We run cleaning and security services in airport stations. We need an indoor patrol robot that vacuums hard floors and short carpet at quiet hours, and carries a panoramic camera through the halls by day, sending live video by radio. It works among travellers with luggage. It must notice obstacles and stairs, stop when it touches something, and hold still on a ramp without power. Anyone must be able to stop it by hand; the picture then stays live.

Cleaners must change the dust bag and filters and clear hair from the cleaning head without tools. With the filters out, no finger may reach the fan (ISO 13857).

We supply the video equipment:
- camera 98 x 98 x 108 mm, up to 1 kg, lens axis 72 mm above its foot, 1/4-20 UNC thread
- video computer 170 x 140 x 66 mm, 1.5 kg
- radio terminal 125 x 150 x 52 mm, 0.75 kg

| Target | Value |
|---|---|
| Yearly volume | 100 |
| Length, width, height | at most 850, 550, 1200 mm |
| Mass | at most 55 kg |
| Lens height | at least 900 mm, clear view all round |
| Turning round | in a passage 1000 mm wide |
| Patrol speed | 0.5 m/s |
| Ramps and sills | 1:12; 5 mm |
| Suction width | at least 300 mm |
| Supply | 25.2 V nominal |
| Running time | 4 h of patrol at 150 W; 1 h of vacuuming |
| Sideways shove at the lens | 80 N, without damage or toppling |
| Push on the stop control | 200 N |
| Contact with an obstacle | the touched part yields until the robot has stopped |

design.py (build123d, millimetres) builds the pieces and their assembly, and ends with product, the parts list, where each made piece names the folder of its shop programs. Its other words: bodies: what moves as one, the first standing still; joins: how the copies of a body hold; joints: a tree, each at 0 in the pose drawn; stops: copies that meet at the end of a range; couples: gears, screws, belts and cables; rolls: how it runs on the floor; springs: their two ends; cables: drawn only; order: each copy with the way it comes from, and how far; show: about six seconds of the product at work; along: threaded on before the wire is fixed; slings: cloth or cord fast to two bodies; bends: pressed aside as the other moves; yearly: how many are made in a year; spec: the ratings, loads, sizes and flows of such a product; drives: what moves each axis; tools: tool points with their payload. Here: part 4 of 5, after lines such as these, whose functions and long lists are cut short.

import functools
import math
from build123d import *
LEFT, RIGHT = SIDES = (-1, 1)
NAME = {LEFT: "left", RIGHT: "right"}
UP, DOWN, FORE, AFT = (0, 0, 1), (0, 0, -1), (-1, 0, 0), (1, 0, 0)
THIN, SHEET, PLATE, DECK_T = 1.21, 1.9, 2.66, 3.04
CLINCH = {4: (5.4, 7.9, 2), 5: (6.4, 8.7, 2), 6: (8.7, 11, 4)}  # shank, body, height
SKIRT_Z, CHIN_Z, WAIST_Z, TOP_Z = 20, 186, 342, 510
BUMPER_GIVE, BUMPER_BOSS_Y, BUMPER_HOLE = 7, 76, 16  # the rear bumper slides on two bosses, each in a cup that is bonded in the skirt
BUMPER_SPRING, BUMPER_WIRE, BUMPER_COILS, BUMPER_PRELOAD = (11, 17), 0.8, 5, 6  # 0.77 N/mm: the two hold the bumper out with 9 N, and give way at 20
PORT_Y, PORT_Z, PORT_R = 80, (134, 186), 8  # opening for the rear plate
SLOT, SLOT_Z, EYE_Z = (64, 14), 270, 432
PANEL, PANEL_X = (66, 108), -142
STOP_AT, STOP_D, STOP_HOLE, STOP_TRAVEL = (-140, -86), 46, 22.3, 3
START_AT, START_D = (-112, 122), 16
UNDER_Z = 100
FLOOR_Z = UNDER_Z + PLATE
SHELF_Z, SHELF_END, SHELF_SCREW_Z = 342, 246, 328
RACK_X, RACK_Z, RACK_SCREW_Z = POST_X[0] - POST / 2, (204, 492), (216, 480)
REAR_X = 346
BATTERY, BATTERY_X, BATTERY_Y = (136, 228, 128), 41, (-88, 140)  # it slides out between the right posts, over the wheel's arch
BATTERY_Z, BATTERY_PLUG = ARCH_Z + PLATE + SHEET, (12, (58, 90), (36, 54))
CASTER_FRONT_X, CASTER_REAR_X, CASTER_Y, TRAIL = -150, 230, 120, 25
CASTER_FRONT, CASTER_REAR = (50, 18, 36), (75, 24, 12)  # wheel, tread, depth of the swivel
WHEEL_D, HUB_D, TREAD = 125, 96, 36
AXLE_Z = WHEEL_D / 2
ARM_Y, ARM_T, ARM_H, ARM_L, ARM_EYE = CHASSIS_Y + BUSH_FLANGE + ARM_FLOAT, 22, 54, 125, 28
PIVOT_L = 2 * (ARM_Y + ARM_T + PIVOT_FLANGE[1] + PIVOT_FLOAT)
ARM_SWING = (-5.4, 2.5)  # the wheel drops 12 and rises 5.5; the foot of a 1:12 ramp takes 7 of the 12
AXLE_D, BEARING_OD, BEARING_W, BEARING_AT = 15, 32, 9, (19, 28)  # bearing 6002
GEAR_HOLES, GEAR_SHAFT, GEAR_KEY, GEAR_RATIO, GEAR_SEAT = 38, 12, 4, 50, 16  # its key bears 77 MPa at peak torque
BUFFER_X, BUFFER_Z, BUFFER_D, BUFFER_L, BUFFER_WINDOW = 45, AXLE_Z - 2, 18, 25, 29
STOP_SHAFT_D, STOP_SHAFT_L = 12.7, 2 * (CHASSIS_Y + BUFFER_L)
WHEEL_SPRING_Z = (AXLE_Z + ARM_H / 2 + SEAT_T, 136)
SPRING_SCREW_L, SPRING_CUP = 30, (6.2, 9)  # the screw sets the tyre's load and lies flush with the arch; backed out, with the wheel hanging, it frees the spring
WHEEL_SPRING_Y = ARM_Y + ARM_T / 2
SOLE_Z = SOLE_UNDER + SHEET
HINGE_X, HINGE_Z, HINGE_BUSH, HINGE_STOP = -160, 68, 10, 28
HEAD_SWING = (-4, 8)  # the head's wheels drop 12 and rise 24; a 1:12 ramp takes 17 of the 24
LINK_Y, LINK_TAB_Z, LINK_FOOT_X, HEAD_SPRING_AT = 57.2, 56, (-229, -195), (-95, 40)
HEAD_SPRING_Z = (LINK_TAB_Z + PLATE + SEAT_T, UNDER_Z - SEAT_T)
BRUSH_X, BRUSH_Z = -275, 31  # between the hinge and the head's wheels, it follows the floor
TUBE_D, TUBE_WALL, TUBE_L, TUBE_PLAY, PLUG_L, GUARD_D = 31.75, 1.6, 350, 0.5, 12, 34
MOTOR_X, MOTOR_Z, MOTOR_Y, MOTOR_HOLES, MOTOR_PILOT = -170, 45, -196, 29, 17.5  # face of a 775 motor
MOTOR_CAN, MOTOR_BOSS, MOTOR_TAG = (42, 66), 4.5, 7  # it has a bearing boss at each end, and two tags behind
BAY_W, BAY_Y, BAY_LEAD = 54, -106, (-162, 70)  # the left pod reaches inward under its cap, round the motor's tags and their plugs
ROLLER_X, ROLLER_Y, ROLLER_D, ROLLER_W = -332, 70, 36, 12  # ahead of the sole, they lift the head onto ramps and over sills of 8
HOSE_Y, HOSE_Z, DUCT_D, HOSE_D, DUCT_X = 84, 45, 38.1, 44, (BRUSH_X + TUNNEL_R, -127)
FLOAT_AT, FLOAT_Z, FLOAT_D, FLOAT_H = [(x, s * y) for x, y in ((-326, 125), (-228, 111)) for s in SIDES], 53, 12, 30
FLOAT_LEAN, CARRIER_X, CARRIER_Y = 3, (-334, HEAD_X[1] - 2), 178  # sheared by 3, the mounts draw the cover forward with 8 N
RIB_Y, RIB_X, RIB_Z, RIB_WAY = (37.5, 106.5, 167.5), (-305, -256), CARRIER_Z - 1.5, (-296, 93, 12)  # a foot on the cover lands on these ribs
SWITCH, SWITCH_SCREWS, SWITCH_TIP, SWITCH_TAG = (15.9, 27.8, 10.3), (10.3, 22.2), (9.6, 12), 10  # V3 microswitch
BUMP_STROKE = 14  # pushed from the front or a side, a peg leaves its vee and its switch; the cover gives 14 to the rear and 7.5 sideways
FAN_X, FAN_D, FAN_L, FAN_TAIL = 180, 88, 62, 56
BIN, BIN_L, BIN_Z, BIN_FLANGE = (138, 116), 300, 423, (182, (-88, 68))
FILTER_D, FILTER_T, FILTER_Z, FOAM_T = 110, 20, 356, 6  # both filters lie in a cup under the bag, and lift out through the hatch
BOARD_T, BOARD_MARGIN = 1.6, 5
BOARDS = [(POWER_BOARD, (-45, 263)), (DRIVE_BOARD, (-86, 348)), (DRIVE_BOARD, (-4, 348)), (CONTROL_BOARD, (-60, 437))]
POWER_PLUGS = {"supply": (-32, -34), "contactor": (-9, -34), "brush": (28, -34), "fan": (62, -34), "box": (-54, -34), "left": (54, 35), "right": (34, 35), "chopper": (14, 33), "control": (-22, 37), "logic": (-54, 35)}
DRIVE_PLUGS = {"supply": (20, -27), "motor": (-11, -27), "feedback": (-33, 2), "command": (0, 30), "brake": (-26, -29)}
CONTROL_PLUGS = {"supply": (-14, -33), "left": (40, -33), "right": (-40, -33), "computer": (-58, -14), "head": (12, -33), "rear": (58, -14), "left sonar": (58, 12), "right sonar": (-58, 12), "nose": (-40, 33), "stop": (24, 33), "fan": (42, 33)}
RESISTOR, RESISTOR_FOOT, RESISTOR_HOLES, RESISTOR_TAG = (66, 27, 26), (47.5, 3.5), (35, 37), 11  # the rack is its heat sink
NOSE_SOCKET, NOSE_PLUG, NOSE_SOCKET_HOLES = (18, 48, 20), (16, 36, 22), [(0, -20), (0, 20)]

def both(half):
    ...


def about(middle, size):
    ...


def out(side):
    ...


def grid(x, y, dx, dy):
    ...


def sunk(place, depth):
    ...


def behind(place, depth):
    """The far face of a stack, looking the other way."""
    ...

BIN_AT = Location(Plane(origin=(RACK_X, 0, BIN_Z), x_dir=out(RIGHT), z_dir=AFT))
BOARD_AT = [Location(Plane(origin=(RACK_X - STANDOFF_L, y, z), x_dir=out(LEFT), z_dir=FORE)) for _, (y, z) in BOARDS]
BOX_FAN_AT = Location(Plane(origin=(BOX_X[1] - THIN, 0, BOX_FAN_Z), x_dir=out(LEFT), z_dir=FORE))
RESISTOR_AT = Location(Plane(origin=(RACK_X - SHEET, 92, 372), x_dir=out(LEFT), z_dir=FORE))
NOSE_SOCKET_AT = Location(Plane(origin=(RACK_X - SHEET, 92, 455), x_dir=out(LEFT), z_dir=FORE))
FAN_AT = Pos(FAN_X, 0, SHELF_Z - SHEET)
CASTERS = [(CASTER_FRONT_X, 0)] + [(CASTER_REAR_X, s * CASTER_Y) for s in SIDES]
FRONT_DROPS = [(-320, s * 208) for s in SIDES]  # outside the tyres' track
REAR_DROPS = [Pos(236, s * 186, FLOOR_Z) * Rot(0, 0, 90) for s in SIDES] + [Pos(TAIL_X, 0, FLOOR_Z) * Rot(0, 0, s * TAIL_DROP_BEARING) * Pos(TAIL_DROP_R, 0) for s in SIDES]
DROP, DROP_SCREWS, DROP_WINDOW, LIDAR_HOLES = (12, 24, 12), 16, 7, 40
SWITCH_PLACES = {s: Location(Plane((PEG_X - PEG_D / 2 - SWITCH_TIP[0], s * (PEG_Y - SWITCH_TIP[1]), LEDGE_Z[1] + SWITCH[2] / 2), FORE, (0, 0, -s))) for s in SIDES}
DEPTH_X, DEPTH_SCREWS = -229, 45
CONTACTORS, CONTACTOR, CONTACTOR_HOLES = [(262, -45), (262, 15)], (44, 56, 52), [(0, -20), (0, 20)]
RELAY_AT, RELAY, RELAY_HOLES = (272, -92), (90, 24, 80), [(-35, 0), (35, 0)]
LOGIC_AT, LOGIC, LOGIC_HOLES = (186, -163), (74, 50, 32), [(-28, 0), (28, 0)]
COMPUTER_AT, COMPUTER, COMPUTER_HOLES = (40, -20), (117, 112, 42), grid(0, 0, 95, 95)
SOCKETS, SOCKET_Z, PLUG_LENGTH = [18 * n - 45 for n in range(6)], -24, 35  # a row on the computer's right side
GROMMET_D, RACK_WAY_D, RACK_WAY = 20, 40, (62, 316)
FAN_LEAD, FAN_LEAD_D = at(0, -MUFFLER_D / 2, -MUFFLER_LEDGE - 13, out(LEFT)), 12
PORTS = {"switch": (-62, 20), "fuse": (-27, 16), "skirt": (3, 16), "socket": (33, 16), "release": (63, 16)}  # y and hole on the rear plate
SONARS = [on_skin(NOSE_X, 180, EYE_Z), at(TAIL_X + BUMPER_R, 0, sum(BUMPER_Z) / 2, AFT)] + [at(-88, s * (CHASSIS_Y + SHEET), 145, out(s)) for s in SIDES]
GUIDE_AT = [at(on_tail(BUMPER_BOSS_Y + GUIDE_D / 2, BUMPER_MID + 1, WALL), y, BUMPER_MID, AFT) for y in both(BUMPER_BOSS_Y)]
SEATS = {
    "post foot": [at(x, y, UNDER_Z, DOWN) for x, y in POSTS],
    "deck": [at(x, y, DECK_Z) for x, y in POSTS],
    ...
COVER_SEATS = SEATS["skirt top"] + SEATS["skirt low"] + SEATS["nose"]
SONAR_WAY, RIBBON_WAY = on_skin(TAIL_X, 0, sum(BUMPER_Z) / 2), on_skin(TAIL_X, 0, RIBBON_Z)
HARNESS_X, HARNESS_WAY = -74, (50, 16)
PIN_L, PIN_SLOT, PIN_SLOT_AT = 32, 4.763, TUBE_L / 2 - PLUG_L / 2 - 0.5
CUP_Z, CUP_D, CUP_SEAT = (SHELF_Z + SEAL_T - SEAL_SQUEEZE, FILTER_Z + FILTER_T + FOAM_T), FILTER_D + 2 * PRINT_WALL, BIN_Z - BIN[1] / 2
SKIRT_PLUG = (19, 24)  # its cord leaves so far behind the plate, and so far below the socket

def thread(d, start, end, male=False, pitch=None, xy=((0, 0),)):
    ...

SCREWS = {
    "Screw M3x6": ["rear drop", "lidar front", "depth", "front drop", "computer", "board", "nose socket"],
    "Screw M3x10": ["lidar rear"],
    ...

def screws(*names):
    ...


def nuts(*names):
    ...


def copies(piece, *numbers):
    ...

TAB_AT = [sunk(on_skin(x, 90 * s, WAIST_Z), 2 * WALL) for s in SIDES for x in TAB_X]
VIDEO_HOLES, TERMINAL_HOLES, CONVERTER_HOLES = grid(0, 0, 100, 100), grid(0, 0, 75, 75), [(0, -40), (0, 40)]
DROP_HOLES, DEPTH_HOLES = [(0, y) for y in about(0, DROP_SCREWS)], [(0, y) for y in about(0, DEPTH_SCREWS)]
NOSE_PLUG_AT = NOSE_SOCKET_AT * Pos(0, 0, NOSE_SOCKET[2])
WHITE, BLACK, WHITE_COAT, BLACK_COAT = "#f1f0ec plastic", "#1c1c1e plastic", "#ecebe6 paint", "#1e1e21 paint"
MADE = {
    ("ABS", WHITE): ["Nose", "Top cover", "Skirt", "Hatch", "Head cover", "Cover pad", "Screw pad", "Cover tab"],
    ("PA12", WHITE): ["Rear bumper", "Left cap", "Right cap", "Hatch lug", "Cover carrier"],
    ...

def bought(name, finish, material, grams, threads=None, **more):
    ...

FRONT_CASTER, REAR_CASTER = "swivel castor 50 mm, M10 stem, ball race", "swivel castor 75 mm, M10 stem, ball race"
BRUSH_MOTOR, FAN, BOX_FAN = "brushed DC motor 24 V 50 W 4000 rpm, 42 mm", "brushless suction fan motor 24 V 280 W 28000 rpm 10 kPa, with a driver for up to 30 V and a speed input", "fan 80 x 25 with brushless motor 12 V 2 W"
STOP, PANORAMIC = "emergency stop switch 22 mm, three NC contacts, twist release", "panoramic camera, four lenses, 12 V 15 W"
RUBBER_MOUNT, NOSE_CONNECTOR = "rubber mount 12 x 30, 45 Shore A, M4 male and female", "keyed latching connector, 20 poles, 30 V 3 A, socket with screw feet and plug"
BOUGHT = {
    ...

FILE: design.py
    "Front caster mount": bought(FRONT_CASTER, "zinc steel", "steel", 150, thread(10, 0, 16, True)),
    "Front caster fork": bought(FRONT_CASTER, BLACK_COAT, "steel", 80),
    "Front caster wheel": bought(FRONT_CASTER, "dark grey rubber", "TPU", 40),
    "Rear caster mount": bought(REAR_CASTER, "zinc steel", "steel", 100, thread(10, 0, 16, True)),
    "Rear caster fork": bought(REAR_CASTER, "zinc steel", "steel", 120),
    "Rear caster wheel": bought(REAR_CASTER, "dark grey rubber", "TPU", 110),
    "Battery": bought("lithium battery pack 25.2 V 30 Ah, 40 A, with a recessed grip, protection board, thermistor and a charging port behind a 10 A fuse and a blocking diode", "#24457a paint", "aluminium", 7500),
    "Main switch": bought("key main switch 48 V 50 A", BLACK, "PA6", 60, thread(20, 0, -16, True, 1.5)),
    "Fuse holder": bought("panel fuse holder with 40 A fuse", BLACK, "PA6", 25, thread(16, 0, -14, True, 1)),
    "Charging socket": bought("charging socket GX16, 3 poles, 10 A", "nickel", "zinc", 18, thread(16, 0, -14, True, 1)),
    "Brake release": bought("key switch 16 mm, two NO contacts and one NC, 24 V 2 A", "nickel", "zinc", 30, thread(16, 0, -14, True, 1)),
    "Safety contactor": bought("DC contactor 48 V 50 A with mirror contact, coil 24 V 3 W", BLACK, "PA6", 190, thread(4, 0, 8, xy=CONTACTOR_HOLES)),
    "Safety relay": bought("two-channel safety relay 24 V 2 W, three NO contacts 6 A, with reset input and screw feet", "#d8b21c plastic", "PA6", 150, thread(4, 0, 8, xy=RELAY_HOLES)),
    "Logic converter": bought("DC converter 18 to 36 V in, 24 V 100 W out, with outputs fused at 2 A and 3 A", "aluminium", "aluminium", 200, thread(4, 0, 8, xy=LOGIC_HOLES)),
    "Brake resistor": bought("aluminium-clad resistor 4.7 ohm 100 W, 50 V", "aluminium", "aluminium", 120),
    "Nose socket": bought(NOSE_CONNECTOR, BLACK, "PA6", 15, thread(3, 0, 6, xy=NOSE_SOCKET_HOLES)),
    "Nose plug": bought(NOSE_CONNECTOR, BLACK, "PA6", 15),
    "Skirt socket": bought("M12 panel connector, 5 poles, 30 V 2 A", "nickel", "zinc", 15, thread(16, 0, -10, True, 1.5) + thread(12, 3, 12, True, 1)),
    "Skirt plug": bought("M12 right-angle cable connector, 5 poles, 30 V 2 A", BLACK, "TPU", 15, thread(12, 3, 12.5, pitch=1)),
    "Socket nut": bought("panel nut M16x1.5", "nickel", "brass", 3, thread(16, 0, 3, pitch=1.5)),
    "Ribbon switch": bought("self-adhesive hollow ribbon switch 14 x 12 with an 8k2 end resistor, 30 V 0.1 A; it closes at 1.5 mm and gives 7", "black rubber", "rubber", 35),
    "Stop switch": bought(STOP, WHITE, "PA6", 35, thread(22, 0, -14, True, 1.5)),
    "Stop button": bought(STOP, "#b3202c plastic", "PC", 12),
    "Stop nut": bought("panel nut M22x1.5", BLACK, "PA6", 3, thread(22, 0, 5, pitch=1.5)),
    "Start button": bought("push button 16 mm, two NO contacts, 24 V 2 A", "stainless steel", "stainless steel", 18, thread(16, 0, -14, True, 1)),
    "Touch panel": bought("touch display 4.3 inch, 5 V 2 W", "#c6d4ea plastic", "glass", 150),
    "Rating plate": bought("self-adhesive polyester label 120 x 100", "#c9c9c6 plastic", "PET", 5),
    "Sensor window": bought("infrared filter window 64 x 14", "#34353a plastic", "acrylic", 3),
    "Sonar": bought("ultrasonic sensor 18 mm, 5 V 0.1 W", "#4a4b4e plastic", "ABS", 10),
    "Drop sensor": bought("infrared drop sensor 5 V 0.1 W", BLACK, "ABS", 5, thread(3, 0, 6, xy=DROP_HOLES)),
    "Bumper switch": bought("microswitch V3 with a hinge lever, gold contacts 30 V 0.1 A", BLACK, "PBT", 7),
    "Laser scanner": bought("laser scanner 10 m, 270 degrees, 24 V 4 W", BLACK, "PC", 130, thread(3, 0, -8, xy=grid(0, 0, LIDAR_HOLES, LIDAR_HOLES))),
    "Depth camera": bought("time-of-flight depth camera 60 x 20, USB 5 V 3 W", "aluminium", "aluminium", 50, thread(3, 0, 6, xy=DEPTH_HOLES)),
    "Navigation computer": bought("navigation computer 24 V 30 W, cased, with its six plugs", "#3a3d42 paint", "aluminium", 600, thread(3, 0, -8, xy=COMPUTER_HOLES)),
    "Brush motor": bought(BRUSH_MOTOR, "zinc steel", "steel", 260, thread(4, 0, -6, xy=[(0, y) for y in about(0, MOTOR_HOLES)])),
    "Brush rotor": bought(BRUSH_MOTOR, "steel", "steel", 130),
    "Roller pulley": bought("timing pulley HTD 3M, 36 teeth, bore 8", "aluminium", "aluminium", 32, [{"male": False, "d": 3, "pitch": 0.5, "from": [0, 9, 3], "to": [0, 4, 3]}]),
    "Motor pulley": bought("timing pulley HTD 3M, 12 teeth, bore 5", "aluminium", "aluminium", 5, [{"male": False, "d": 3, "pitch": 0.5, "from": [0, 7.5, 3], "to": [0, 2.5, 3]}]),
    "Belt": bought("timing belt HTD 285-3M-9", "black rubber", "rubber", 8),
    "Strip brush": bought("spiral strip brush, nylon bristles 17.5 mm", "#c8501e plastic", "PA6", 20),
    "Front lip": bought("self-adhesive pile strip 5 x 9", "dark grey fabric", "felt", 3),
    "Rear lip": bought("self-adhesive pile strip 5 x 12.5", "dark grey fabric", "felt", 5),
    "End lip": bought("self-adhesive pile strip 5 x 12.5, 71 long", "dark grey fabric", "felt", 1),
    "Hinge bush": bought("flanged plastic plain bearing 8 x 10 x 5.5", BLACK, "acetal", 0.3),
    "Cover mount": bought(RUBBER_MOUNT, "black rubber", "rubber", 5, thread(4, 0, 6)),
    "Cover stud": bought(RUBBER_MOUNT, "zinc steel", "steel", 2, thread(4, FLOAT_H, FLOAT_H + 8, True)),
    "Isolator": bought("rubber mount 20 x 10, two M6 studs", "black rubber", "rubber", 14, thread(6, 0, -10, True) + thread(6, 10, 20, True)),
    "Hose": bought("wire-reinforced polyurethane hose 38 mm with a straight and an elbow cuff", "black rubber", "TPU", 190, tube=HOSE_D),
    "Dust bag": bought("nonwoven dust bag 2.5 l with a grooved collar and a rubber lip", "#e9e4d4 fabric", "fabric", 35),
    "Suction fan": bought(FAN, "aluminium", "aluminium", 520),
    "Impeller": bought(FAN, "aluminium", "aluminium", 60),
    "Fine filter": bought("pleated H13 filter 110 x 20 with soft rim and pull tab", "#f4f1e6 fabric", "felt", 40),
    "Video computer": bought("video stitching computer 12 V 45 W, cased", "#3a3d42 paint", "aluminium", 1500, thread(4, 0, 8, xy=VIDEO_HOLES)),
    "Radio terminal": bought("5G terminal 12 V 18 W", WHITE, "PC", 750, thread(4, 0, 8, xy=TERMINAL_HOLES)),
    "Box converter": bought("fused DC converter 18 to 36 V in, 12 V 100 W out", "aluminium", "aluminium", 220, thread(4, 0, 8, xy=CONVERTER_HOLES)),
    "Box fan": bought(BOX_FAN, BLACK, "PBT", 55),
    "Box fan rotor": bought(BOX_FAN, BLACK, "PBT", 25),
    "Gland": bought("cable gland M20x1.5", "#8f8f8c plastic", "PA6", 10, thread(20, 0, -9, True, 1.5)),
    "Gland nut": bought("lock nut for a gland M20x1.5", "#8f8f8c plastic", "PA6", 3, thread(20, 0, 6, pitch=1.5)),
    "Grommet": bought("grommet for a 20 mm hole", "black rubber", "rubber", 2),
    "Rack grommet": bought("grommet for a 40 mm hole", "black rubber", "rubber", 4),
    "Oval grommet": bought("oval grommet for a 50 x 16 slot", "black rubber", "rubber", 4),
    "Fan grommet": bought("sealing grommet for a 12 mm hole and an 8 mm cable", "black rubber", "rubber", 1),
    "Hose clip": bought("worm-drive hose clip DIN 3017, 32 to 50 mm", "stainless steel", "stainless steel", 20),
    "Wheel pin": bought("clevis pin 5 x 27 with a groove", "stainless steel", "stainless steel", 5),
    "Cable entry": bought("right-angle cable grommet 12 mm", "black rubber", "rubber", 4),
    "Panel antenna": bought("self-adhesive 5G panel antenna", "#e4e3df plastic", "ASA", 190),
    "Patch antenna": bought("self-adhesive Wi-Fi antenna", WHITE, "ASA", 35),
    "Camera": bought(PANORAMIC, "#161719 paint", "aluminium", 700, thread(6.35, 0, 9, pitch=1.27)),
    "Camera lens": bought(PANORAMIC, "#0b0d14 plastic", "glass", 12),
    "Tripod screw": bought("button head screw 1/4-20 UNC x 3/8", "stainless steel", "stainless steel", 4, thread(6.35, 0, -9.5, True, 1.27)),
    "Shoulder screw": bought("shoulder screw ISO 7379 8 x 6, M6", "blackened steel", "steel", 10, thread(6, -6, -17, True)),
    "Idler screw": bought("shoulder screw ISO 7379 8 x 10, M6", "blackened steel", "steel", 12, thread(6, -10, -21, True)),
    "Thumb screw": bought("knurled thumb screw DIN 464 M5x14", "stainless steel", "stainless steel", 17, thread(5, 0, -14, True)),
}
STANDARD = {
    **{kind: "ISO7380 " + kind[6:] for kind in SCREWS if kind.startswith("Screw")},
    **{f"Clinch nut M{d}": f"CLINCH M{d}" for d in CLINCH},
    "Cap screw M5x25": "ISO4762 M5x25", "Tapping screw 3.5x13": "TAPPING 3.5x13",
    "Roller set screw": "ISO4026 M3x6", "Motor set screw": "ISO4026 M3x5", "Standoff": "STANDOFF M3x10", "Insert M4": "INSERT M4x6", "Insert M5": "INSERT M5x8",
    "Lock nut M3": "ISO10511 M3", "Lock nut M4": "ISO10511 M4", "Lock nut M6": "ISO7040 M6", "Lock nut M10": "ISO7040 M10", "Nut M6": "ISO4035 M6", "Nut M16": "ISO4035 M16x1", "Nut M20": "ISO4035 M20x1.5",
    "Wheel clip": "DIN6799 4", "Roller pin": "ISO2338 4x32", "Spring screw": "ISO4026 M6x30", "Pivot screw, thread lock": "ISO7380 M6x10", "Door magnet": "MAGNET 12x4",
}
pieces = {name: {"folder": name.lower().replace(" ", "_"), "material": material, "finish": finish} for (material, finish), names in MADE.items() for name in names}
pieces |= BOUGHT | {name: {"bought": standard} for name, standard in STANDARD.items()}
COPY = {LEFT: 1, RIGHT: 2}
CASTER_PARTS = [("front", "Front caster", 1, CASTER_FRONT), ("left rear", "Rear caster", 1, CASTER_REAR), ("right rear", "Rear caster", 2, CASTER_REAR)]


def of(side, *names):
    return [f"{name}-{COPY[side]}" for name in names]


def pair(side, name):
    """The two copies that a side has of a piece."""
    return copies(name, 2 * COPY[side] - 1, 2 * COPY[side])


def half(side, names):
    return names[: len(names) // 2] if side == LEFT else names[len(names) // 2 :]


def hinge(name, on, point, axis, **more):
    return {"name": name, "type": "hinge", "on": on, "moves": name, "at": list(point), "axis": list(axis), **more}


def slide(name, on, point, axis, travel, **more):
    return hinge(name, on, point, axis, **more) | {"type": "slide", "range": [0, travel]}


LINKS = {LEFT: "Left head link-1", RIGHT: "Right head link-1"}
ARCHES = {LEFT: "Left arch-1", RIGHT: "Right arch-1"}
CAPS = {LEFT: "Left cap-1", RIGHT: "Right cap-1"}
PODS = {LEFT: "Motor pod-1", RIGHT: "Pod-1"}
RAILS = {LEFT: "Left arch-1", RIGHT: "Battery gate-1"}
WHEEL_ARMS = {LEFT: "left wheel arm", RIGHT: "right wheel arm"}
NOZZLE_INSERTS, CARRIER_INSERTS = copies("Insert M4", *range(3, 11)), copies("Insert M4", *range(11, 15))
BLOCK_BEARINGS, IDLER_BEARING = [[f"Brush bearing {ring}-{n}" for ring in ("outer", "inner")] for n in (1, 2)], ["Brush bearing outer-3", "Brush bearing inner-3"]
# Both bumpers float, and give sideways too; only their strokes along the robot are joints
bodies = {
    "frame": ["Chassis-1"],
    "head": ["Sole plate-1", "Front lip-1", "Rear lip-1", "Nozzle-1", "Duct-1", "Motor bracket-1", "Brush motor-1", "Belt-1", "Hose clip-1", *LINKS.values(), *CAPS.values(), *PODS.values(), *copies("Cover mount", 4),
             "Bearing block-1", *copies("Brush bearing outer", 2), "Brush bearing inner-3", "Roller door-1", "Lock nut M6-9", "Insert M5-1",
             *copies("Spring seat", 3, 4), *copies("Drop sensor", 5, 6), *copies("Lock nut M3", 4), *NOZZLE_INSERTS, *nuts("link", "motor bracket"),
             *[copy for s in SIDES for copy in of(s, "Hinge bush", "Bumper switch", "End lip", "Wheel pin", "Wheel clip")],
             *screws("link", "block", "idler", "roller door", "motor bracket", "brush motor", "nozzle", "pod", "left cap", "right cap", "float", "switch", "front drop")],
    "bumper": ["Head cover-1", "Cover carrier-1", *CARRIER_INSERTS, *copies("Cover stud", 4)],
    "rear bumper": ["Rear bumper-1", "Sonar-2", *copies("Screw pad", 9, 10), *screws("bumper")],
    "brush": ["Roller tube-1", "Roller stub-1", "Roller pin-1", "Idler plug-1", "Roller pulley-1", "Roller set screw-1", *copies("Strip brush", 2), *copies("Brush bearing inner", 2), "Brush bearing outer-3"],
    "brush rotor": ["Brush rotor-1", "Motor pulley-1", "Motor set screw-1"],
    "drawer": ["Bag tray-1", "Dust bag-1", "Chamber door-1", "Door gasket-1", "Hatch lug-1", "Hatch-1", *copies("Insert M4", 2), *screws("door")],
    "fan": ["Impeller-1"],
    "box fan": ["Box fan rotor-1"],
    "stop button": ["Stop button-1"],
}
joints = [
    hinge("head", "frame", (HINGE_X, 0, HINGE_Z), out(RIGHT), range=list(HEAD_SWING)),
    slide("bumper", "head", (BRUSH_X, 0, FLOAT_Z + FLOAT_H), AFT, BUMP_STROKE),
    slide("rear bumper", "frame", SONARS[1].position, FORE, BUMPER_GIVE),
    hinge("brush", "head", (BRUSH_X, 0, BRUSH_Z), out(LEFT)),
    hinge("brush rotor", "head", (MOTOR_X, MOTOR_Y, MOTOR_Z), out(LEFT)),
    slide("drawer", "frame", BIN_AT.position, AFT, BIN_L, comes_out=True, holds_by=["Door magnet-1", "Chamber door-1"]),
    hinge("fan", "frame", (FAN_X, 0, SHELF_Z - 30), UP),
    hinge("box fan", "frame", BOX_FAN_AT.position, FORE),
    slide("stop button", "frame", (*STOP_AT, TOP_Z), DOWN, STOP_TRAVEL),
]
couples = [{"follows": "brush rotor", "drive": "brush", "between": ["Motor pulley-1", "Roller pulley-1"], "belt": "Belt-1"}]
# The controller drives at 0.5 m/s where the way is clear, at 0.12 m/s wherever a sensor finds anything within 1 m, and at 0.06 m/s backward and at the head's ends in a tight turn.
# It brakes, as do the spring brakes, at about 2 m/s2: with 35 ms of delay, down a 1:12 ramp, that takes 10.2 mm of the 12 that the head's cover has left after it trips, and 3.6 of the rear bumper's 4.5
drives = [
    {"joint": "brush", "by": ["Brush motor-1", "Brush rotor-1"], "rated": 0.33, "peak": 0.8, "speed": 8000},
    {"joint": "fan", "by": ["Suction fan-1", "Impeller-1"], "rated": 0.075, "peak": 0.09, "speed": 168000},
    {"joint": "box fan", "by": ["Box fan-1", "Box fan rotor-1"], "rated": 0.004, "peak": 0.008, "speed": 15000},
]
stops = [
    *[{"joint": "head", "at": end, "between": [LINKS[LEFT], "Shoulder screw-2"]} for end in HEAD_SWING],
    *[{"joint": WHEEL_ARMS[s], "at": end, "between": of(s, "Wheel arm", "Buffer")} for s in SIDES for end in ARM_SWING],
    {"joint": "bumper", "at": 0, "between": ["Cover carrier-1", "Nozzle-1"]},
    {"joint": "bumper", "at": BUMP_STROKE, "between": ["Head cover-1", "Sole plate-1"]},
    {"joint": "rear bumper", "at": 0, "between": ["Screw pad-9", "Bumper guide-1"]},
    {"joint": "rear bumper", "at": BUMPER_GIVE, "between": ["Rear bumper-1", "Skirt-1"]},
    {"joint": "drawer", "at": 0, "between": ["Chamber door-1", "Door magnet-1"]},
]
springs, wheels = [], []
for s, guide in zip(SIDES, GUIDE_AT):
    side = NAME[s]
    bodies[WHEEL_ARMS[s]] = [*of(s, "Wheel arm", "Pivot bush", "Bearing sleeve", "Gearhead", "Wheel motor", "Wheel brake", "Wheel encoder", "Spring seat"), *pair(s, "Axle bearing outer"), *screws(f"{side} gearhead", f"{side} motor")]
    bodies[f"{side} wheel"] = [*of(s, "Axle", "Key", "Hub spacer", "Hub", "Tyre", "Gearhead output", "Washer"), *pair(s, "Axle bearing inner"), *screws(f"{side} hub")]
    bodies[f"{side} rotor"] = of(s, "Wheel rotor", "Sun pinion")
    bodies[f"{side} head wheel"] = of(s, "Head wheel")
    joints += [
        hinge(WHEEL_ARMS[s], "frame", (ARM_L, s * WHEEL_SPRING_Y, AXLE_Z), out(RIGHT), range=list(ARM_SWING)),
        hinge(f"{side} wheel", WHEEL_ARMS[s], (0, s * (ARM_Y + BEARING_AT[1]), AXLE_Z), out(LEFT)),
        hinge(f"{side} rotor", WHEEL_ARMS[s], (0, s * (ARM_Y - 70), AXLE_Z), out(LEFT)),
        hinge(f"{side} head wheel", "head", (ROLLER_X, s * ROLLER_Y, ROLLER_D / 2), out(LEFT)),
    ]
    couples.append({"follows": f"{side} rotor", "drive": f"{side} wheel", "ratio": GEAR_RATIO, "between": of(s, "Sun pinion", "Gearhead output"), "unit": True})
    drives.append({"joint": f"{side} wheel", "by": of(s, "Wheel motor", "Wheel rotor"), "rated": 4.4, "peak": 8, "speed": 480, "brake": True})
    springs += [
        {"copy": of(s, "Wheel spring")[0], "from": [WHEEL_ARMS[s], [0, s * WHEEL_SPRING_Y, WHEEL_SPRING_Z[0]]], "to": ["frame", [0, s * WHEEL_SPRING_Y, WHEEL_SPRING_Z[1]]]},
        {"copy": of(s, "Head spring")[0], "from": ["head", [HEAD_SPRING_AT[0], s * HEAD_SPRING_AT[1], HEAD_SPRING_Z[0]]], "to": ["frame", [HEAD_SPRING_AT[0], s * HEAD_SPRING_AT[1], HEAD_SPRING_Z[1]]]},
        {"copy": of(s, "Bumper spring")[0], "from": ["frame", list(guide.position)], "to": ["rear bumper", list(sunk(guide, -BUMPER_SPRING[1]).position)]},
    ]
    wheels += [[f"{side} wheel", *of(s, "Tyre")], [f"{side} head wheel", *of(s, "Head wheel")]]
for (where, caster, n, size), (x, y) in zip(CASTER_PARTS, CASTERS):
    bodies[f"{where} swivel"], bodies[f"{where} caster"] = [f"{caster} fork-{n}"], [f"{caster} wheel-{n}"]
    joints += [hinge(f"{where} swivel", "frame", (x, y, UNDER_Z - size[2]), UP), hinge(f"{where} caster", f"{where} swivel", (x + TRAIL, y, size[0] / 2), out(LEFT))]
    wheels.append([f"{where} caster", f"{caster} wheel-{n}"])


def joined(how, host, *guests):
    return [[guest, host, how] for guest in guests]


CHASSIS_NUTS = ["arch", "guard", "battery", "pan", "skirt low"]
# Under "press", inserts are set with heat, grommets hold by their lips, and each sun pinion has a clamp hub
joins = [
    *joined("press", "Chassis-1", *nuts(*CHASSIS_NUTS), *copies("Spring seat", 5, 6), *copies("Arm bush", 2), "Oval grommet-1"),
    *joined("press", "Stop shaft-1", *copies("Buffer", 2)),
    *joined("press", "Nozzle-1", *NOZZLE_INSERTS, "Insert M5-1"),
    *joined("press", "Cover carrier-1", *CARRIER_INSERTS),
    *joined("glue", "Sole plate-1", "Front lip-1", "Rear lip-1", "End lip-1"),
    *joined("glue", "Roller door-1", "End lip-2"),
    *joined("press", "Battery tray-1", *nuts("clamp")),
    *joined("press", "Right arch-1", *nuts("gate")),
    *joined("press", "Muffler-1", "Fan grommet-1"),
    *joined("press", "Shelf-1", *nuts("shelf"), "Grommet-3"),
    *joined("press", "Rear plate-1", *nuts("rear plate")),
    *joined("press", "Front guard-1", *copies("Grommet", 2), *nuts("tongue")),
    *joined("clamp", "Hose-1", *copies("Hose clip", 2)),
    *joined("press", "Board rack-1", *nuts("board", "resistor"), "Rack grommet-1"),
    *joined("press", "Deck plate-1", *nuts("cover", "nose top", "mount")),
    *joined("press", "Motor bracket-1", *nuts("motor bracket")),
    *joined("press", "Box tray-1", *nuts("tray")),
    *joined("press", "Box lid-1", *nuts("clasp top", "front clasp top"), "Cable entry-1"),
    *joined("press", "Box tub-1", *nuts("front clasp low")),
    *joined("glue", "Box lid-1", "Panel antenna-1", "Patch antenna-1"),
    *joined("weld", "Box tub-1", *copies("Box wall", 2)),  # spot welds through the laps
    *joined("glue", "Nose-1", "Cover pad-1", "Sensor window-1", "Touch panel-1", "Sonar-1", *copies("Screw pad", 7, 8)),
    *joined("glue", "Top cover-1", *copies("Cover pad", 2, 3), *copies("Cover tab", 4)),
    *joined("glue", "Skirt-1", "Rating plate-1", "Ribbon switch-1", *copies("Screw pad", 6), *copies("Bumper guide", 2)),
    *joined("glue", "Rear bumper-1", "Sonar-2"),
    *joined("glue", "Front guard-1", *copies("Sonar", 3, 4)),
    *joined("glue", "Head cover-1", "Cover carrier-1"),
    *joined("glue", "Nozzle-1", "Duct-1"),
    *joined("glue", "Roller tube-1", *copies("Strip brush", 2)),
    *joined("press", "Bearing block-1", *copies("Brush bearing outer", 2)),
    *joined("press", "Roller stub-1", *copies("Brush bearing inner", 2), "Roller pin-1"),
    *joined("press", "Idler plug-1", "Brush bearing outer-3"),
    *joined("weld", "Dust chamber-1", "Chamber roof-1", "Chamber front-1", "Chamber flange-1"),
    *joined("weld", "Chamber roof-1", "Chamber front-1", "Chamber flange-1"),
    *joined("weld", "Chamber front-1", "Chamber inlet-1"),
    *joined("press", "Chamber front-1", *nuts("bin")),
    *joined("press", "Chamber inlet-1", "Hose-1"),
    *joined("glue", "Chamber flange-1", *copies("Door magnet", 2)),
    *joined("glue", "Dust chamber-1", "Filter cup-1"),
    *joined("press", "Filter cup-1", "Fine filter-1", "Foam filter-1"),
    *joined("rests", "Bag tray-1", "Dust bag-1"),
    *joined("press", "Hatch lug-1", *copies("Insert M4", 2)),
    *joined("glue", "Hatch-1", "Hatch lug-1"),
    *joined("glue", "Chamber door-1", "Door gasket-1"),
    *joined("glue", "Shelf-1", *copies("Air seal", 2)),
    *joined("press", "Fan collar-1", "Suction fan-1", "Muffler-1"),
]
for s in SIDES:
    n = COPY[s]
    joins += [
        *joined("press", f"Wheel arm-{n}", f"Pivot bush-{n}", f"Spring seat-{n}"),
        *joined("press", f"Axle-{n}", *pair(s, "Axle bearing inner"), f"Key-{n}"),
        *joined("press", f"Wheel rotor-{n}", f"Sun pinion-{n}"),
        *joined("overmould", f"Hub-{n}", f"Tyre-{n}"),
        *joined("press", ARCHES[s], *half(s, nuts("spring"))),
        *joined("press", RAILS[s], *half(s, nuts("skirt top")), *half(s, nuts("nose"))),
        *joined("press", LINKS[s], *half(s, nuts("link")), f"Hinge bush-{n}", f"Spring seat-{n + 2}"),
        *joined("snap", f"Wheel pin-{n}", f"Wheel clip-{n}"),
        *joined("press", f"Box wall-{n}", *half(s, nuts("clasp low"))),
    ]


def put(names, way=None, travel=40, **more):
    names = [names] if isinstance(names, str) else list(names)
    return {"put": names, **({"from": [round(v, 4) for v in way], "travel": travel} if way else {}), **more}


def along_axes(names, places, travel):
    """One step for each direction that these copies come from."""
    ways = {}
    for name, place in zip(names, places):
        ways.setdefault(tuple(round(v, 4) + 0 for v in place.z_axis.direction), []).append(name)
    return [put(group, way, travel) for way, group in ways.items()]


def screw_in(*sets, travel=26):
    return along_axes(screws(*sets), [place for name in sets for place in SEATS[name]], travel)


def press_in(*sets, side=None):
    part = (lambda items: half(side, items)) if side else list
    return along_axes([copy for name in sets for copy in part(nuts(name))], [behind(place, 0) for name in sets for place in part(SEATS[name])], 12)


def group(name, first, *steps):
    return {"group": name, "steps": [put(first), *steps]}


def side_groups(s):
    """The units that each side builds aside."""
    side, n, inward = NAME[s], COPY[s], out(-s)
    bearings = [[f"Axle bearing {ring}-{k}" for ring in ("outer", "inner")] for k in (2 * n - 1, 2 * n)]
    return [
        group(f"{side} link", LINKS[s], *press_in("link", side=s), put(f"Hinge bush-{n}", inward, 10), put(f"Spring seat-{n + 2}", UP, 10)),
        group(f"{side} axle", f"Axle-{n}", put(bearings[0], out(s), 50), put(bearings[1], out(s), 40)),
        group(f"{side} drive", f"Wheel arm-{n}", put(f"Pivot bush-{n}", out(s), ARM_T), put(f"Spring seat-{n}", UP, 10),
              put(f"@{side} axle", inward, 60), put(f"Bearing sleeve-{n}", inward, 20),
              put(of(s, "Gearhead", "Gearhead output", "Sun pinion"), inward, 20), *screw_in(f"{side} gearhead"),
              put(of(s, "Wheel motor", "Wheel rotor", "Wheel brake", "Wheel encoder"), inward, 20), *screw_in(f"{side} motor"),
              put(f"Hub spacer-{n}", out(s), 30), put(f"Key-{n}", AFT, 10)),
        group(f"{side} tyred hub", f"Hub-{n}", put(f"Tyre-{n}", out(s), TREAD + 4)),
        group(f"{side} wheel arch", ARCHES[s], *press_in("spring", side=s), *(press_in("skirt top", "nose", side=s) if s == LEFT else press_in("gate")),
              put(f"Spring screw-{n}", UP, SPRING_SCREW_L), put(f"Nut M6-{n}", DOWN, SPRING_SCREW_L)),
        group(f"{side} pod", PODS[s], put(CAPS[s], UP), *screw_in(f"{side} cap", travel=16)),
    ]


def each_side(step):
    return [step(s) for s in SIDES]


order = [
    *side_groups(LEFT), *side_groups(RIGHT),
    # the head
    group("roller", "Roller tube-1", put(copies("Strip brush", 2), out(LEFT), TUBE_L)),
    group("driven end", "Bearing block-1", *[put(bearing, out(RIGHT), 20) for bearing in BLOCK_BEARINGS], put("Roller stub-1", out(RIGHT), 45), put("Roller pin-1", AFT, PIN_L),
          put("Roller pulley-1", out(LEFT), 20), *screw_in("roller pulley", travel=16)),
    group("idler", "Idler plug-1", put(IDLER_BEARING, out(RIGHT), 10)),
    group("idle end", "Roller door-1", put("End lip-2", DOWN, 10), put("@idler", out(LEFT), 20), *screw_in("idler"), put("Lock nut M6-9", out(RIGHT), 25)),
    group("brush drive", "Motor bracket-1", *press_in("motor bracket"), put(["Brush motor-1", "Brush rotor-1"], out(RIGHT), 25), *screw_in("brush motor"), put("Motor pulley-1", out(LEFT), 20), *screw_in("motor pulley", travel=10)),
    group("carrier", "Cover carrier-1", put(CARRIER_INSERTS, DOWN, 10), *[put([f"Cover mount-{n}", f"Cover stud-{n}"], DOWN, 12) for n in range(1, 5)]),
    group("bumper cover", "Head cover-1", put("@carrier", DOWN, 100)),
    group("hood", "Nozzle-1", put(NOZZLE_INSERTS, DOWN, 10), put("Insert M5-1", out(RIGHT), 10), put("Duct-1", AFT, 20), put(copies("Head wheel", 2), DOWN, 30), *each_side(lambda s: put(of(s, "Wheel pin"), out(-s), 28)), put(copies("Wheel clip", 2), UP, 10),
          put(copies("Lock nut M3", 4), FORE, 25), put(copies("Bumper switch", 2), UP, 20), *screw_in("switch")),
    group("brush head", "Sole plate-1", put("@driven end", UP, 60), *screw_in("block"), put("@brush drive", UP, 60), put("Belt-1", in_place="wound"), *screw_in("motor bracket"),
          put(copies("Drop sensor", 5, 6), UP), *screw_in("front drop"), put("@left pod", UP, 80), put("@hood", UP, 130), put("@right pod", AFT, 100), *screw_in("pod", "nozzle"),
          put("@bumper cover", path=[[2 * FLOAT_LEAN, 0, 0], [0, 0, 110]]), *screw_in("float", travel=45),
          put(["Front lip-1", "Rear lip-1"], DOWN, 10), put("End lip-1", DOWN, 15), put("Hose clip-1", AFT, 20)),
    # the units of the frame
    group("scanner guard", "Front guard-1", *press_in("tongue"), put(copies("Grommet", 2), FORE, 10), put("Laser scanner-1", DOWN, 20), put("Depth bracket-1", UP, 10), *screw_in("lidar front", "lidar rear"),
          put("Depth camera-1", FORE, 10), *screw_in("depth"), *along_axes(copies("Sonar", 3, 4), SONARS[2:], 25)),
    group("switch plate", "Rear plate-1", *press_in("rear plate"), put(["Main switch-1", "Fuse holder-1", "Skirt socket-1", "Charging socket-1", "Brake release-1"], AFT, 45), put(["Nut M20-1", "Socket nut-1", *copies("Nut M16", 3)], FORE, 45)),
    group("collared fan", ["Suction fan-1", "Impeller-1"], put("Fan collar-1", UP, 40)),
    group("fan unit", "Muffler-1", put("Fan grommet-1", out(LEFT), 10), put("Fan cushion-1", UP, 80), put("@collared fan", UP, 110)),
    group("fan shelf", "Shelf-1", *press_in("shelf"), put("Grommet-3", UP, 10), put("Air seal-1", UP, 10), put("Air seal-2", DOWN, 10), put("@fan unit", DOWN, 30), *screw_in("muffler"), put("Navigation computer-1", DOWN, 30), *screw_in("computer")),
    group("rack", "Board rack-1", *press_in("board", "resistor"), put(["Rack grommet-1", "Brake resistor-1", "Nose socket-1"], FORE, 10), *screw_in("resistor", "nose socket")),
    group("cradle", "Battery tray-1", *press_in("clamp"), put("Battery clamp-1", out(LEFT), 10), *screw_in("clamp")),
    group("gate", "Battery gate-1", *press_in("skirt top", "nose", side=RIGHT)),
    group("chamber end", "Chamber front-1", *press_in("bin"), put("Chamber inlet-1", FORE, 40)),
    group("chamber", "Dust chamber-1", put("Chamber roof-1", UP, 10), put("@chamber end", FORE, 40), put("Chamber flange-1", AFT, 10), put(copies("Door magnet", 2), AFT, 10), put("Filter cup-1", DOWN, 30)),
    group("drawer front", "Hatch lug-1", put(copies("Insert M4", 2), FORE, 10), put("Hatch-1", AFT, 20)),
    group("bag drawer", "Chamber door-1", put("Door gasket-1", FORE, 10), put("Bag tray-1", FORE, 10), put("@drawer front", AFT, 10), *screw_in("door"), put("Dust bag-1", UP, 100)),
    group("deck", "Deck plate-1", *press_in("cover", "nose top", "mount")),
    # the covers
    group("sensing bumper", "Rear bumper-1", put("Sonar-2", AFT, 25)),
    group("skirt", "Skirt-1", *along_axes(copies("Screw pad", 6), [behind(place, 0) for place in COVER_SEATS[:6]], 10), put("Rating plate-1", out(LEFT), 10), put("Ribbon switch-1", AFT, 10),
          put(copies("Bumper guide", 2), FORE, 15), put(copies("Bumper spring", 2), AFT, 20), put("@sensing bumper", AFT, 80), *along_axes(copies("Screw pad", 9, 10), SEATS["bumper"], 10), *screw_in("bumper")),
    group("nose", "Nose-1", put("Cover pad-1", DOWN, 10), *along_axes(copies("Screw pad", 7, 8), [behind(place, 0) for place in SEATS["nose"]], 10), put("Sensor window-1", FORE, 10), *along_axes(["Sonar-1"], SONARS, 25),
          put(["Touch panel-1", "Start button-1"], UP, 30), put(["Stop switch-1", "Stop button-1"], UP, 45), put(["Stop nut-1", "Nut M16-4"], DOWN, 45)),
    group("top", "Top cover-1", put(copies("Cover pad", 2, 3), DOWN, 10), *along_axes(copies("Cover tab", 4), [behind(place, 0) for place in TAB_AT], 10)),
    # the box
    group("radio tray", "Box tray-1", *press_in("tray"), put(["Radio terminal-1", "Box converter-1"], UP, 10), *screw_in("terminal", "converter")),
    group("box", "Box tub-1", *each_side(lambda s: put(of(s, "Box wall"), out(s), 20)), *press_in("clasp low", "front clasp low"), put("Gland-1", DOWN, 12), put("Gland nut-1", UP, 15), put(["Box fan-1", "Box fan rotor-1"], FORE, 20), *screw_in("box fan", travel=38), put(copies("Lock nut M4", 4), FORE, 12),
          put("Video computer-1", UP, 260), *screw_in("video"), put("@radio tray", UP, 260), *screw_in("tray")),
    group("camera head", "Camera frame-1", put(["Camera-1", *copies("Camera lens", 4)], UP, 20), *screw_in("camera"), put(copies("Frame leg", 4), DOWN, 10), *screw_in("leg top")),
    group("lid", "Box lid-1", *press_in("clasp top", "front clasp top"), put(["Panel antenna-1", "Patch antenna-1", "Cable entry-1"], UP, 10), put("@camera head", UP, 10), put("Lid doubler-1", DOWN, 35), *screw_in("leg foot")),
    # the line
    put("Chassis-1"), *press_in(*CHASSIS_NUTS), put("Oval grommet-1", UP, 10), *each_side(lambda s: put(of(s, "Arm bush"), out(s), 12)),
    put(copies("Post", 4), UP, 10), *screw_in("post foot"),
    *[put([f"{caster} {part}-{n}" for part in ("mount", "fork", "wheel")], DOWN, 60) for _, caster, n, _ in CASTER_PARTS], put(copies("Lock nut M10", 3), UP, 20),
    put([*copies("Drop sensor", 4), *copies("Safety contactor", 2), "Safety relay-1", "Logic converter-1"], UP, 10), *screw_in("rear drop", "contactor", "relay", "logic"), put("@switch plate", UP, 80), *screw_in("rear plate"),
    put("@scanner guard", UP, 120), *screw_in("guard", "tongue"),
    put(copies("Spring seat", 5, 6), DOWN, 10), put(copies("Head spring", 2), DOWN, 10), put(["@left link", "@right link"], DOWN, 60), *screw_in("hinge"),
    *each_side(lambda s: put(pair(s, "Lock nut M6"), out(-s), 12)),
    put("Pivot shaft-1", out(LEFT), PIVOT_L), put("Stop shaft-1", out(LEFT), STOP_SHAFT_L), *each_side(lambda s: put(of(s, "Buffer"), out(s), BUFFER_L + 5)),
    *each_side(lambda s: put(f"@{NAME[s]} drive", out(s), 170)), *each_side(lambda s: put(of(s, "Pivot washer"), out(s), 10)), *screw_in("pivot"),
    *each_side(lambda s: put(f"@{NAME[s]} tyred hub", out(s), 40)), *each_side(lambda s: put(of(s, "Washer"), out(s), 10)), *screw_in("left hub", "right hub"),
    put("Belly pan-1", DOWN, 80), *screw_in("pan"),
    put(copies("Wheel spring", 2), UP, 60), put(copies("Spring cap", 2), UP, 20), put(["@left wheel arch", "@right wheel arch"], UP, 60), *screw_in("arch"),
    put("@cradle", UP, 400), *screw_in("battery"),
    put("@brush head", FORE, 160), *screw_in("link"),
    put("@fan shelf", UP, 320), *screw_in("shelf"), put("@rack", FORE, 20), *screw_in("rack"), put("@chamber", AFT, 340), *screw_in("bin"),
    put(["Power board-1", *copies("Drive board", 2), "Control board-1"], FORE, 20), *screw_in("board"), put("Hose clip-2", FORE, 30), put("Hose-1", in_place="threaded"),
    put("@deck", UP, 10), *screw_in("deck", "mount"),
    put("@top", UP, 190), *screw_in("cover"),
    put("@box", UP, 40), put(copies("Lock nut M6", 5, 6, 7, 8), UP, 15), put("@lid", UP, 10),
    *each_side(lambda s: put(pair(s, "Clasp"), out(s), 10)), put("Clasp-5", FORE, 10), *screw_in("clasp low", "clasp top", "front clasp low", "front clasp top"),
    put("Battery-1", out(RIGHT), 320), put("@gate", out(RIGHT), 60), *screw_in("gate"),

    put("@skirt", AFT, 420), *screw_in("skirt top", "skirt low"), put("Skirt plug-1", AFT, 12), put("Nose plug-1", FORE, 12), put("@nose", FORE, 260), *screw_in("nose", "nose top"),
    # what is changed by hand goes in last: the roller, both filters and the bag's drawer
    put("@roller", out(RIGHT), 420), put("@idle end", out(RIGHT), 90), *screw_in("roller door", travel=60),
    *[put(name, path=[[0, 0, CUP_Z[1] + 1 - z], [250, 0, 0]]) for name, z in (("Fine filter-1", FILTER_Z), ("Foam filter-1", FILTER_Z + FILTER_T))], put("@bag drawer", AFT, 400),
]


def cable(d, *points, finish="black rubber"):
    """A cable through these points, each on the frame unless it begins with a body's name."""
    owners = [p[0] if isinstance(p[0], str) else "frame" for p in points]
    spots = [Vector(*p[-3:]) for p in points]
    runs = [(b - a).normalized() for a, b in zip(spots, spots[1:])]
    ways = [(a + b).normalized() for a, b in zip(runs[:1] + runs, runs + runs[-1:])]
    return {"d": d, "finish": finish, "through": [[body, [round(v, 1) for v in spot], [round(v, 3) for v in way]] for body, spot, way in zip(owners, spots, ways)]}


def plug(board, name, come, reach=46):
    """The last three points of a cable that bends into a board's plug from that direction, as (y, z)."""
    u, v = (POWER_PLUGS, DRIVE_PLUGS, DRIVE_PLUGS, CONTROL_PLUGS)[board][name]
    x, y, z = (BOARD_AT[board] * Pos(u, v, BOARD_T)).position
    return [(x - reach, y + 30 * come[0], z + 30 * come[1]), (x - reach + 30, y, z), (x, y, z)]


def on(body, *points):
    return [(body, *p) for p in points]


def alley(z):
    """Forward along the left posts, between the screws of the battery's clamp and of the arch."""
    return [(x, ALLEY_Y, z) for x in (140, 100, -20, -58)]


def into_computer(n, dz=0):
    """The last points of a cable that turns left into a plug on the computer."""
    x, y, z = COMPUTER_AT[0] + SOCKETS[n], COMPUTER_AT[1] + COMPUTER[1] / 2 + PLUG_LENGTH, SHELF_Z - SHEET + SOCKET_Z
    return [(x - 14, y + 27, z + dz), (x, y + 12, z), (x, y, z)]


def to_computer(n, dy, dz):
    y, z = RACK_WAY[0] + dy, RACK_WAY[1] + dz
    return [(RACK_X - 16, y - 2, z), (RACK_X + 4, y + 2, z), (RACK_X + 18, y + 20, z), *into_computer(n, dz)]


def motor_leads(s):
    board, arm, rise = COPY[s], WHEEL_ARMS[s], HARNESS_X
    return [
        cable(6, *on(arm, (-25, s * 34, AXLE_Z), (-42, s * 32, AXLE_Z)), (rise, s * 17, 92), (rise, s * 17, 115), (-112, -40 + s * 50, 200), *plug(board, "motor", BELOW, 56), finish="orange rubber"),
        cable(4, *on(arm, (-18, s * 17, AXLE_Z), (-46, s * 15, AXLE_Z)), (rise, s * 6, 92), (rise, s * 6, 118), (-114, -30 + s * 50, 205), *plug(board, "feedback", BELOW, 62), finish="grey rubber"),
    ]


def from_relay(dx, dy):
    """The first points of a cable that rises from the safety relay's terminals."""
    x, y, z = RELAY_AT[0] + dx, RELAY_AT[1] + dy, FLOOR_Z + RELAY[2]
    return [(x, y, z), (x, y, z + 10)]


def switch_tag(s, common=False):
    """The tip of a bumper switch's tag."""
    return tuple((SWITCH_PLACES[s] * (Pos(SWITCH[0] / 2 + 3, 0) if common else Pos(3, SWITCH[1] / 2 + SWITCH_TAG))).position)


def through_ribs(ys, dz=0):
    return [(RIB_WAY[0], y, RIB_WAY[1] + dz) for y in ys]


def head_sensor_lead(s):
    x, y = FRONT_DROPS[COPY[s] - 1]
    return cable(3, *on("head", (x, y, SOLE_Z + DROP[2]), (x, y - 3 * s, 48), (-304, s * 188, 86), *through_ribs([s * RIB_Y[2]]), (-286, s * 160, 92), switch_tag(s)))


def motor_tag_lead(end):
    """One of the brush motor's two cores, from its tag to the hole in the pod."""
    y, z = MOTOR_Y + MOTOR_CAN[1] + MOTOR_TAG, MOTOR_Z + end * MOTOR_HOLES / 2
    return [(MOTOR_X, y, z), (MOTOR_X + 1, y + 7, z + 3), *([(MOTOR_X + 8, y + 9, 56)] if end < 0 else []), (BAY_LEAD[0] - 2 * end, BAY_Y, BAY_LEAD[1])]


def into_panel(dx):
    """The last points of a lead of the nose; they are gathered under the touch panel, into one loom."""
    return [(PANEL_X + dx, 34, TOP_Z - 32), (PANEL_X + dx, 44, TOP_Z - 14)]


def jumper(d, start, end, finish="black rubber"):
    return cable(d, *start[::-1], *end, finish=finish)


BELOW, ABOVE_PLUG, PORT_MID, BATTERY_PLUG_X = (0, -1), (0, 1), sum(PORT_Z) / 2, BATTERY_X + BATTERY[0] / 2 + BATTERY_PLUG[0]
BATTERY_PLUG_Y, BATTERY_PLUG_Z = (sum(BATTERY_Y) + sum(BATTERY_PLUG[1])) / 2, BATTERY_Z + sum(BATTERY_PLUG[2]) / 2
SOCKET_X, SOCKET_Y, NOSE_SOCKET_Z = NOSE_SOCKET_AT.position + (-NOSE_SOCKET[2] / 2, -NOSE_SOCKET[0] / 2, 0)
RESISTOR_TAGS = [tuple((RESISTOR_AT * Pos(x, 0, RESISTOR[2] / 2)).position) for x in both(RESISTOR[0] / 2 + RESISTOR_TAG)]
TAIL_DROP_X, TAIL_DROP_Y, _ = REAR_DROPS[-1].position
MAIN_Y, FUSE_Y, SKIRT_Y, CHARGE_Y, KEY_Y = (y for y, _ in PORTS.values())
ALLEY_Y, FAN_LEAD_Z = -110, (FAN_AT * FAN_LEAD).position.Z
LOGIC_TOP, CONTACTOR_TOP, DROP_TOP = FLOOR_Z + LOGIC[2], FLOOR_Z + CONTACTOR[2], FLOOR_Z + DROP[2]
RED, GREY, BLUE, YELLOW = "red rubber", "grey rubber", "blue rubber", "yellow rubber"
# Supply: battery 25.2 V (29.4 V full) 30 Ah, through the 40 A fuse and the main switch to the power board (red), and straight back (black), in 6 mm2.
#   Drive rail, 25.2 V 24 A, out through both safety contactors in series and back:
#     blocking diodes -> wheel rail -> power board F1 and F2, 7.5 A each -> drive boards -> wheel motors (2.8 A rated, 5.2 A peak, cut off at 6 A), orange cables;
#     what the motors give back, braking or pushed, stays on the wheel rail, where a chopper that needs no other supply passes it to the brake resistor from 32.8 V (7 A, 230 W at most);
#     F3 20 A -> suction fan (11 to 13 A in 2.5 mm2; own driver, run from the control board by a thin third core); F4 7.5 A -> brush switch Q1 and its shunt -> brush motor (2.8 A rated, 7 A peak).
#   Logic rail, 25.2 V 6 A, which stays on in a stop: F5 7.5 A -> box converter; F6 5 A -> logic converter; F7 2 A -> 5 V 1 A converter -> control board, 3.3 V.
#   24 V rail, 4 A, from the logic converter: 3 A fuse -> navigation computer, which feeds the laser scanner; 2 A fuse -> safety relay, yellow cables.
#     Both of its channels run through a contact of the stop button and one of the control board's relay K1, and the start button resets it. K1 falls, with no help from the program,
#     if a drop sensor loses the floor, a bumper trips, one of their leads breaks or the watchdog gets no pulse for 30 ms. The safety relay's contacts feed the contactors' coils and, apart from the drive rail,
#     both brakes (0.125 A each, by way of the drive boards), so that they fall at once. To push the robot, the release key lifts the brakes, and holds the relay open meanwhile.
#   Box rail, 12 V 8 A from its converter: video computer, radio terminal, camera and box fan.
# The harness is tied to the posts and the guard every 100 mm; its ties and the boards' plugs are left out
# Signals: Hall sensors and encoders -> drive boards, grey cables -> CAN -> control board, which also reads the gyro, the four sonars, the six drop sensors,
#   both bumper switches, the ribbon switch, the start button and the stop button's state; scanner, depth camera and touch panel -> navigation computer.
#   The charger's plug grounds the socket's third pole, which shuts both drives off. The sensors in the head, and those in the tail, are each looped on one lead.
#   The skirt's leads end in a plug on the rear plate. The nose's end in a plug on the rack, on a loom of 480 that reaches while the nose stands 260 off.
cables = [
    cable(5, (BATTERY_PLUG_X, BATTERY_PLUG_Y, BATTERY_PLUG_Z), (150, 94, 204), (205, 40, 190), (250, -14, 172), (285, FUSE_Y, 164), (306, FUSE_Y, PORT_MID), finish=RED),
    cable(5, (312, FUSE_Y, 168), (312, FUSE_Y - 2, 184), (314, (FUSE_Y + MAIN_Y) / 2, 200), (316, MAIN_Y + 2, 186), (316, MAIN_Y, 170), finish=RED),
    cable(5, (310, MAIN_Y, PORT_MID), (294, MAIN_Y - 3, 163), (262, -71, 164), (222, -74, 160), (175, -102, 152), *alley(152), (-84, -80, 152), (-98, -18, 172), *plug(0, "supply", BELOW), finish=RED),
    cable(5, (BATTERY_PLUG_X, BATTERY_PLUG_Y - 10, BATTERY_PLUG_Z), (142, 82, 202), (158, 20, 172), (164, -50, 148), (162, -92, 145), *alley(145), (-86, -74, 145), (-100, -22, 166), *plug(0, "supply", BELOW, 54)),
    cable(5, (240, -52, 138), (222, -56, 138), (175, -100, 138), *alley(138), (-92, -80, 140), (-104, -42, 176), *plug(0, "contactor", BELOW), finish=RED),
    cable(5, (284, -32, 130), (294, -30, 130), (302, -15, 130), (294, 0, 130), (284, 2, 130), finish=RED),
    cable(5, (240, 8, 131), (222, 2, 131), (178, -92, 131), *alley(131), (-94, -76, 132), (-108, -38, 170), *plug(0, "contactor", BELOW, 54), finish=RED),
    cable(5, (324, CHARGE_Y, PORT_MID), (295, CHARGE_Y + 2, 163), (240, 56, 174), (160, 102, 202), (BATTERY_PLUG_X, BATTERY_PLUG_Y + 10, BATTERY_PLUG_Z)),
    cable(4, (162, -160, LOGIC_TOP), (162, -157, 147), (162, -138, 157), (157, -119, 158), *alley(158), (-82, -66, 160), (-92, -6, 182), (-122, 14, 232), *plug(0, "logic", BELOW, 62), finish=RED),
    cable(4, (176, -163, LOGIC_TOP), (176, -160, 152), (174, -150, 166), (164, -122, 214), (124, -82, 226), (115.5, -40, 250), (115.5, 40, 285), (112, 84, 310), (98, 96, 316), *into_computer(5)[1:], finish=RED),
    cable(4, (208, -160, LOGIC_TOP), (209, -156, 152), (216, -128, 190), (226, -104, 204), *from_relay(-38, -4)[::-1], finish=YELLOW),
    cable(5, *plug(3, "stop", BELOW)[::-1], (-124, -112, 400), (-132, -125, 330), (-105, -118, 205), *alley(178)[::-1], (190, -102, 186), (226, -90, 208), *from_relay(-30, 5)[::-1], finish=YELLOW),
    cable(5, (SOCKET_X, SOCKET_Y, NOSE_SOCKET_Z + 14), (-72, 54, 474), (-98, 0, 484), (-100, -56, 482), *plug(3, "stop", BELOW)[1:], finish=YELLOW),
    cable(5, (*STOP_AT, TOP_Z - 42), (STOP_AT[0], STOP_AT[1] + 4, 454), (-148, -44, 454), *into_panel(-8), finish=YELLOW),
    cable(3, (*START_AT, TOP_Z - 28), (START_AT[0] - 2, 118, 470), (-122, 70, 470), (-130, 48, 480), into_panel(12)[1], finish=YELLOW),
    cable(3, (*sunk(SONARS[0], 20).position,), (-204, 2, 430), (-176, 16, 458), *into_panel(-16), finish=GREY),
    cable(8, into_panel(2)[1], (-140, 52, 474), (-150, 100, 446), (-164, 122, 340), (-158, 128, 292), (-126, 136, 292), (-120, 132, 400), (-120, 110, 444), (-110, 94, NOSE_SOCKET_Z), (*sunk(NOSE_PLUG_AT, -NOSE_PLUG[2]).position,)),
    *[cable(3, *from_relay(dx, 5), (x + dx + 10, -74, 203), (x + dx + 10, y - 10, 186), (x + dx + 10, y - 6, CONTACTOR_TOP), finish=YELLOW) for (x, y), dx in zip(CONTACTORS, (-16, -4))],
    cable(4, *from_relay(26, 5), (298, -70, 206), (296, 0, 206), (290, KEY_Y - 6, 184), (298, KEY_Y, 163), (312, KEY_Y, PORT_MID), finish=YELLOW),
    cable(4, *from_relay(-22, -4), (232, -98, 214), (190, -106, 178), *alley(171), (-92, -100, 176), (-122, -66, 240), *plug(1, "brake", BELOW, 60), finish=YELLOW),
    cable(3, *plug(1, "brake", BELOW, 50)[:0:-1], (-108, -44, 319), (-108, 6, 319), *plug(2, "brake", BELOW, 50)[1:], finish=YELLOW),
    cable(4, (236, -186, DROP_TOP), (235, -184, 128), (230, -168, 144), (216, -130, 156), (200, -108, 162), *alley(164), (-100, -124, 196), (-112, -132, 340), *plug(3, "rear", BELOW), finish=GREY),
    *[cable(3, (248, s * 186, 110), (268, s * 172, 110), (310, s * 136, 110), (*(place * Pos(0, s * DROP[1] / 2, 7)).position,), finish=GREY) for s, place in zip(SIDES, REAR_DROPS[2:])],
    cable(3, (TAIL_DROP_X, -TAIL_DROP_Y, DROP_TOP), (334, -94, 126), (326, -66, 126), (324, 0, 120), (326, 66, 122), (334, 90, 124), (TAIL_DROP_X + 2, TAIL_DROP_Y - 4, DROP_TOP), finish=GREY),
    cable(3, (328, SKIRT_Y, PORT_MID), (316, SKIRT_Y + 4, 153), (314, 40, 136), (324, 86, 130), (TAIL_DROP_X, TAIL_DROP_Y, DROP_TOP), finish=GREY),
    cable(3, (324, CHARGE_Y, 156), (314, CHARGE_Y + 5, 148), (312, 62, 140), (322, 94, 134), (TAIL_DROP_X - 2, TAIL_DROP_Y + 4, DROP_TOP), finish=GREY),
    cable(3, (REAR_X + SKIRT_PLUG[0], SKIRT_Y - 2, PORT_MID - SKIRT_PLUG[1]), (363, -3, 102), (354, -4, 80), (362, -1, 68), ("rear bumper", *sunk(SONARS[1], 20).position), finish=GREY),
    cable(3, (REAR_X + SKIRT_PLUG[0], SKIRT_Y + 2, PORT_MID - SKIRT_PLUG[1]), (364, 6, 108), (370, 1, 93), (*RIBBON_WAY.position,), finish=GREY),
    *motor_leads(LEFT), *motor_leads(RIGHT),
    *[cable(3, *on("head", *motor_tag_lead(end), (-152 - 2 * end, -90, 80)), (-136, -78, 94 + 2 * end), (-116, -72, 94 + 2 * end), (-98 - 2 * end, -71, 125), *plug(0, "brush", BELOW, 46 + 2 * end), finish="orange rubber") for end in SIDES],
    head_sensor_lead(LEFT), head_sensor_lead(RIGHT),
    cable(3, *on("head", switch_tag(LEFT, True), (-294, -122, 91), *through_ribs([-RIB_Y[1], -RIB_Y[0], RIB_Y[0], RIB_Y[1]], -2), (-294, 122, 91), switch_tag(RIGHT, True))),
    cable(4, *on("head", switch_tag(RIGHT, True), (-295, 124, 95), *through_ribs(RIB_Y[1::-1], 2), (-284, 24, 95), (-232, 25, 96)), (-198, 25, 112), (-165, 24, 122), (-138, 22, 147), (-118, 22, 152), (-100, 0, 185), (-126, -60, 260), *plug(3, "head", BELOW, 66), finish=GREY),
    cable(5, (-190, -5, 178), (-170, -10, 174), (-138, -22, 152), (-118, -22, 152), (-88, 20, 185), (-84, 42, 270), *to_computer(0, 2, -8), finish=BLUE),
    cable(4, (DEPTH_X, 0, SLOT_Z), (-200, 0, SLOT_Z), (-120, 30, 295), *to_computer(1, 4, -2), finish=BLUE),
    cable(4, (SOCKET_X, 92, NOSE_SOCKET_Z - NOSE_SOCKET[1] / 2), (-68, 90, 416), (-86, 80, 394), (-86, 68, 340), *to_computer(2, 4, 3), finish=BLUE),
    cable(4, (SOCKET_X, SOCKET_Y, NOSE_SOCKET_Z + 4), (-72, 50, 461), (-90, 8, 466), *plug(3, "nose", BELOW)[1:], finish=GREY),
    cable(3, *plug(0, "chopper", (1, 0), 52)[::-1], (-108, 14, 322), (-86, 34, 360), (-68, 40, 371), RESISTOR_TAGS[1], finish=RED),
    cable(3, *plug(0, "chopper", (1, 0), 56)[::-1], (-112, 16, 326), (-92, 46, 362), (-84, 100, 372), (-80, 138, 372), (-68, 143, 372), RESISTOR_TAGS[0], finish=RED),
    cable(3, (-88, -126, 154), (-88, -128, 172), (-90, -130, 200), (-100, -140, 340), *plug(3, "left sonar", BELOW, 40), finish=GREY),
    cable(3, (-88, 126, 154), (-88, 127, 172), (-92, 124, 198), (-128, 105, 235), (-140, 20, 290), (-130, -8, 380), *plug(3, "right sonar", BELOW), finish=GREY),
    cable(8, (FAN_X, -FAN_TAIL / 2, FAN_LEAD_Z), (FAN_X, -66, FAN_LEAD_Z), (FAN_X - 12, -94, FAN_LEAD_Z - 4), (135, ALLEY_Y, 226), *alley(196)[1:], (-92, -109, 194), *plug(0, "fan", BELOW), finish=RED),
    cable(3, *plug(0, "fan", ABOVE_PLUG, 40)[::-1], (-94, -112, 380), *plug(3, "fan", BELOW, 52), finish=GREY),
    cable(6, *plug(0, "box", BELOW)[::-1], (-86, -8, 168), (-76, -70, 176), (-58, -106, 186), (-20, ALLEY_Y, 186), (20, ALLEY_Y, 186), (38, -103, 204), (40, -100, 260), (40, -97, 335), (40, -97, 480), (40, -97, 526), (44, -97, 546), (80, -97, 590), (160, -90, 622), (172, -50, 625), finish=RED),
    cable(5, *into_computer(4)[:0:-1], (76, 98, 306), (98, 86, 301), (105, 40, 303), (105, -60, 306), (88, -88, 310), (50, -90, 318), (40, -90, 340), (40, -91, 480), (40, -91, 528), (52, -92, 556), (76, -82, 566), (82, -70, 566), finish=BLUE),
    cable(4, *plug(3, "computer", BELOW, 36)[::-1], (-92, 24, 345), *to_computer(3, 2, 9), finish=BLUE),
    *[jumper(4, plug(0, NAME[s], (s, 0), 44)[1:], [(-98, (BOARDS[0][1][0] - POWER_PLUGS[NAME[s]][0] + BOARDS[COPY[s]][1][0] - DRIVE_PLUGS["supply"][0]) / 2, 310), *plug(COPY[s], "supply", BELOW, 44)[1:]], RED) for s in SIDES],
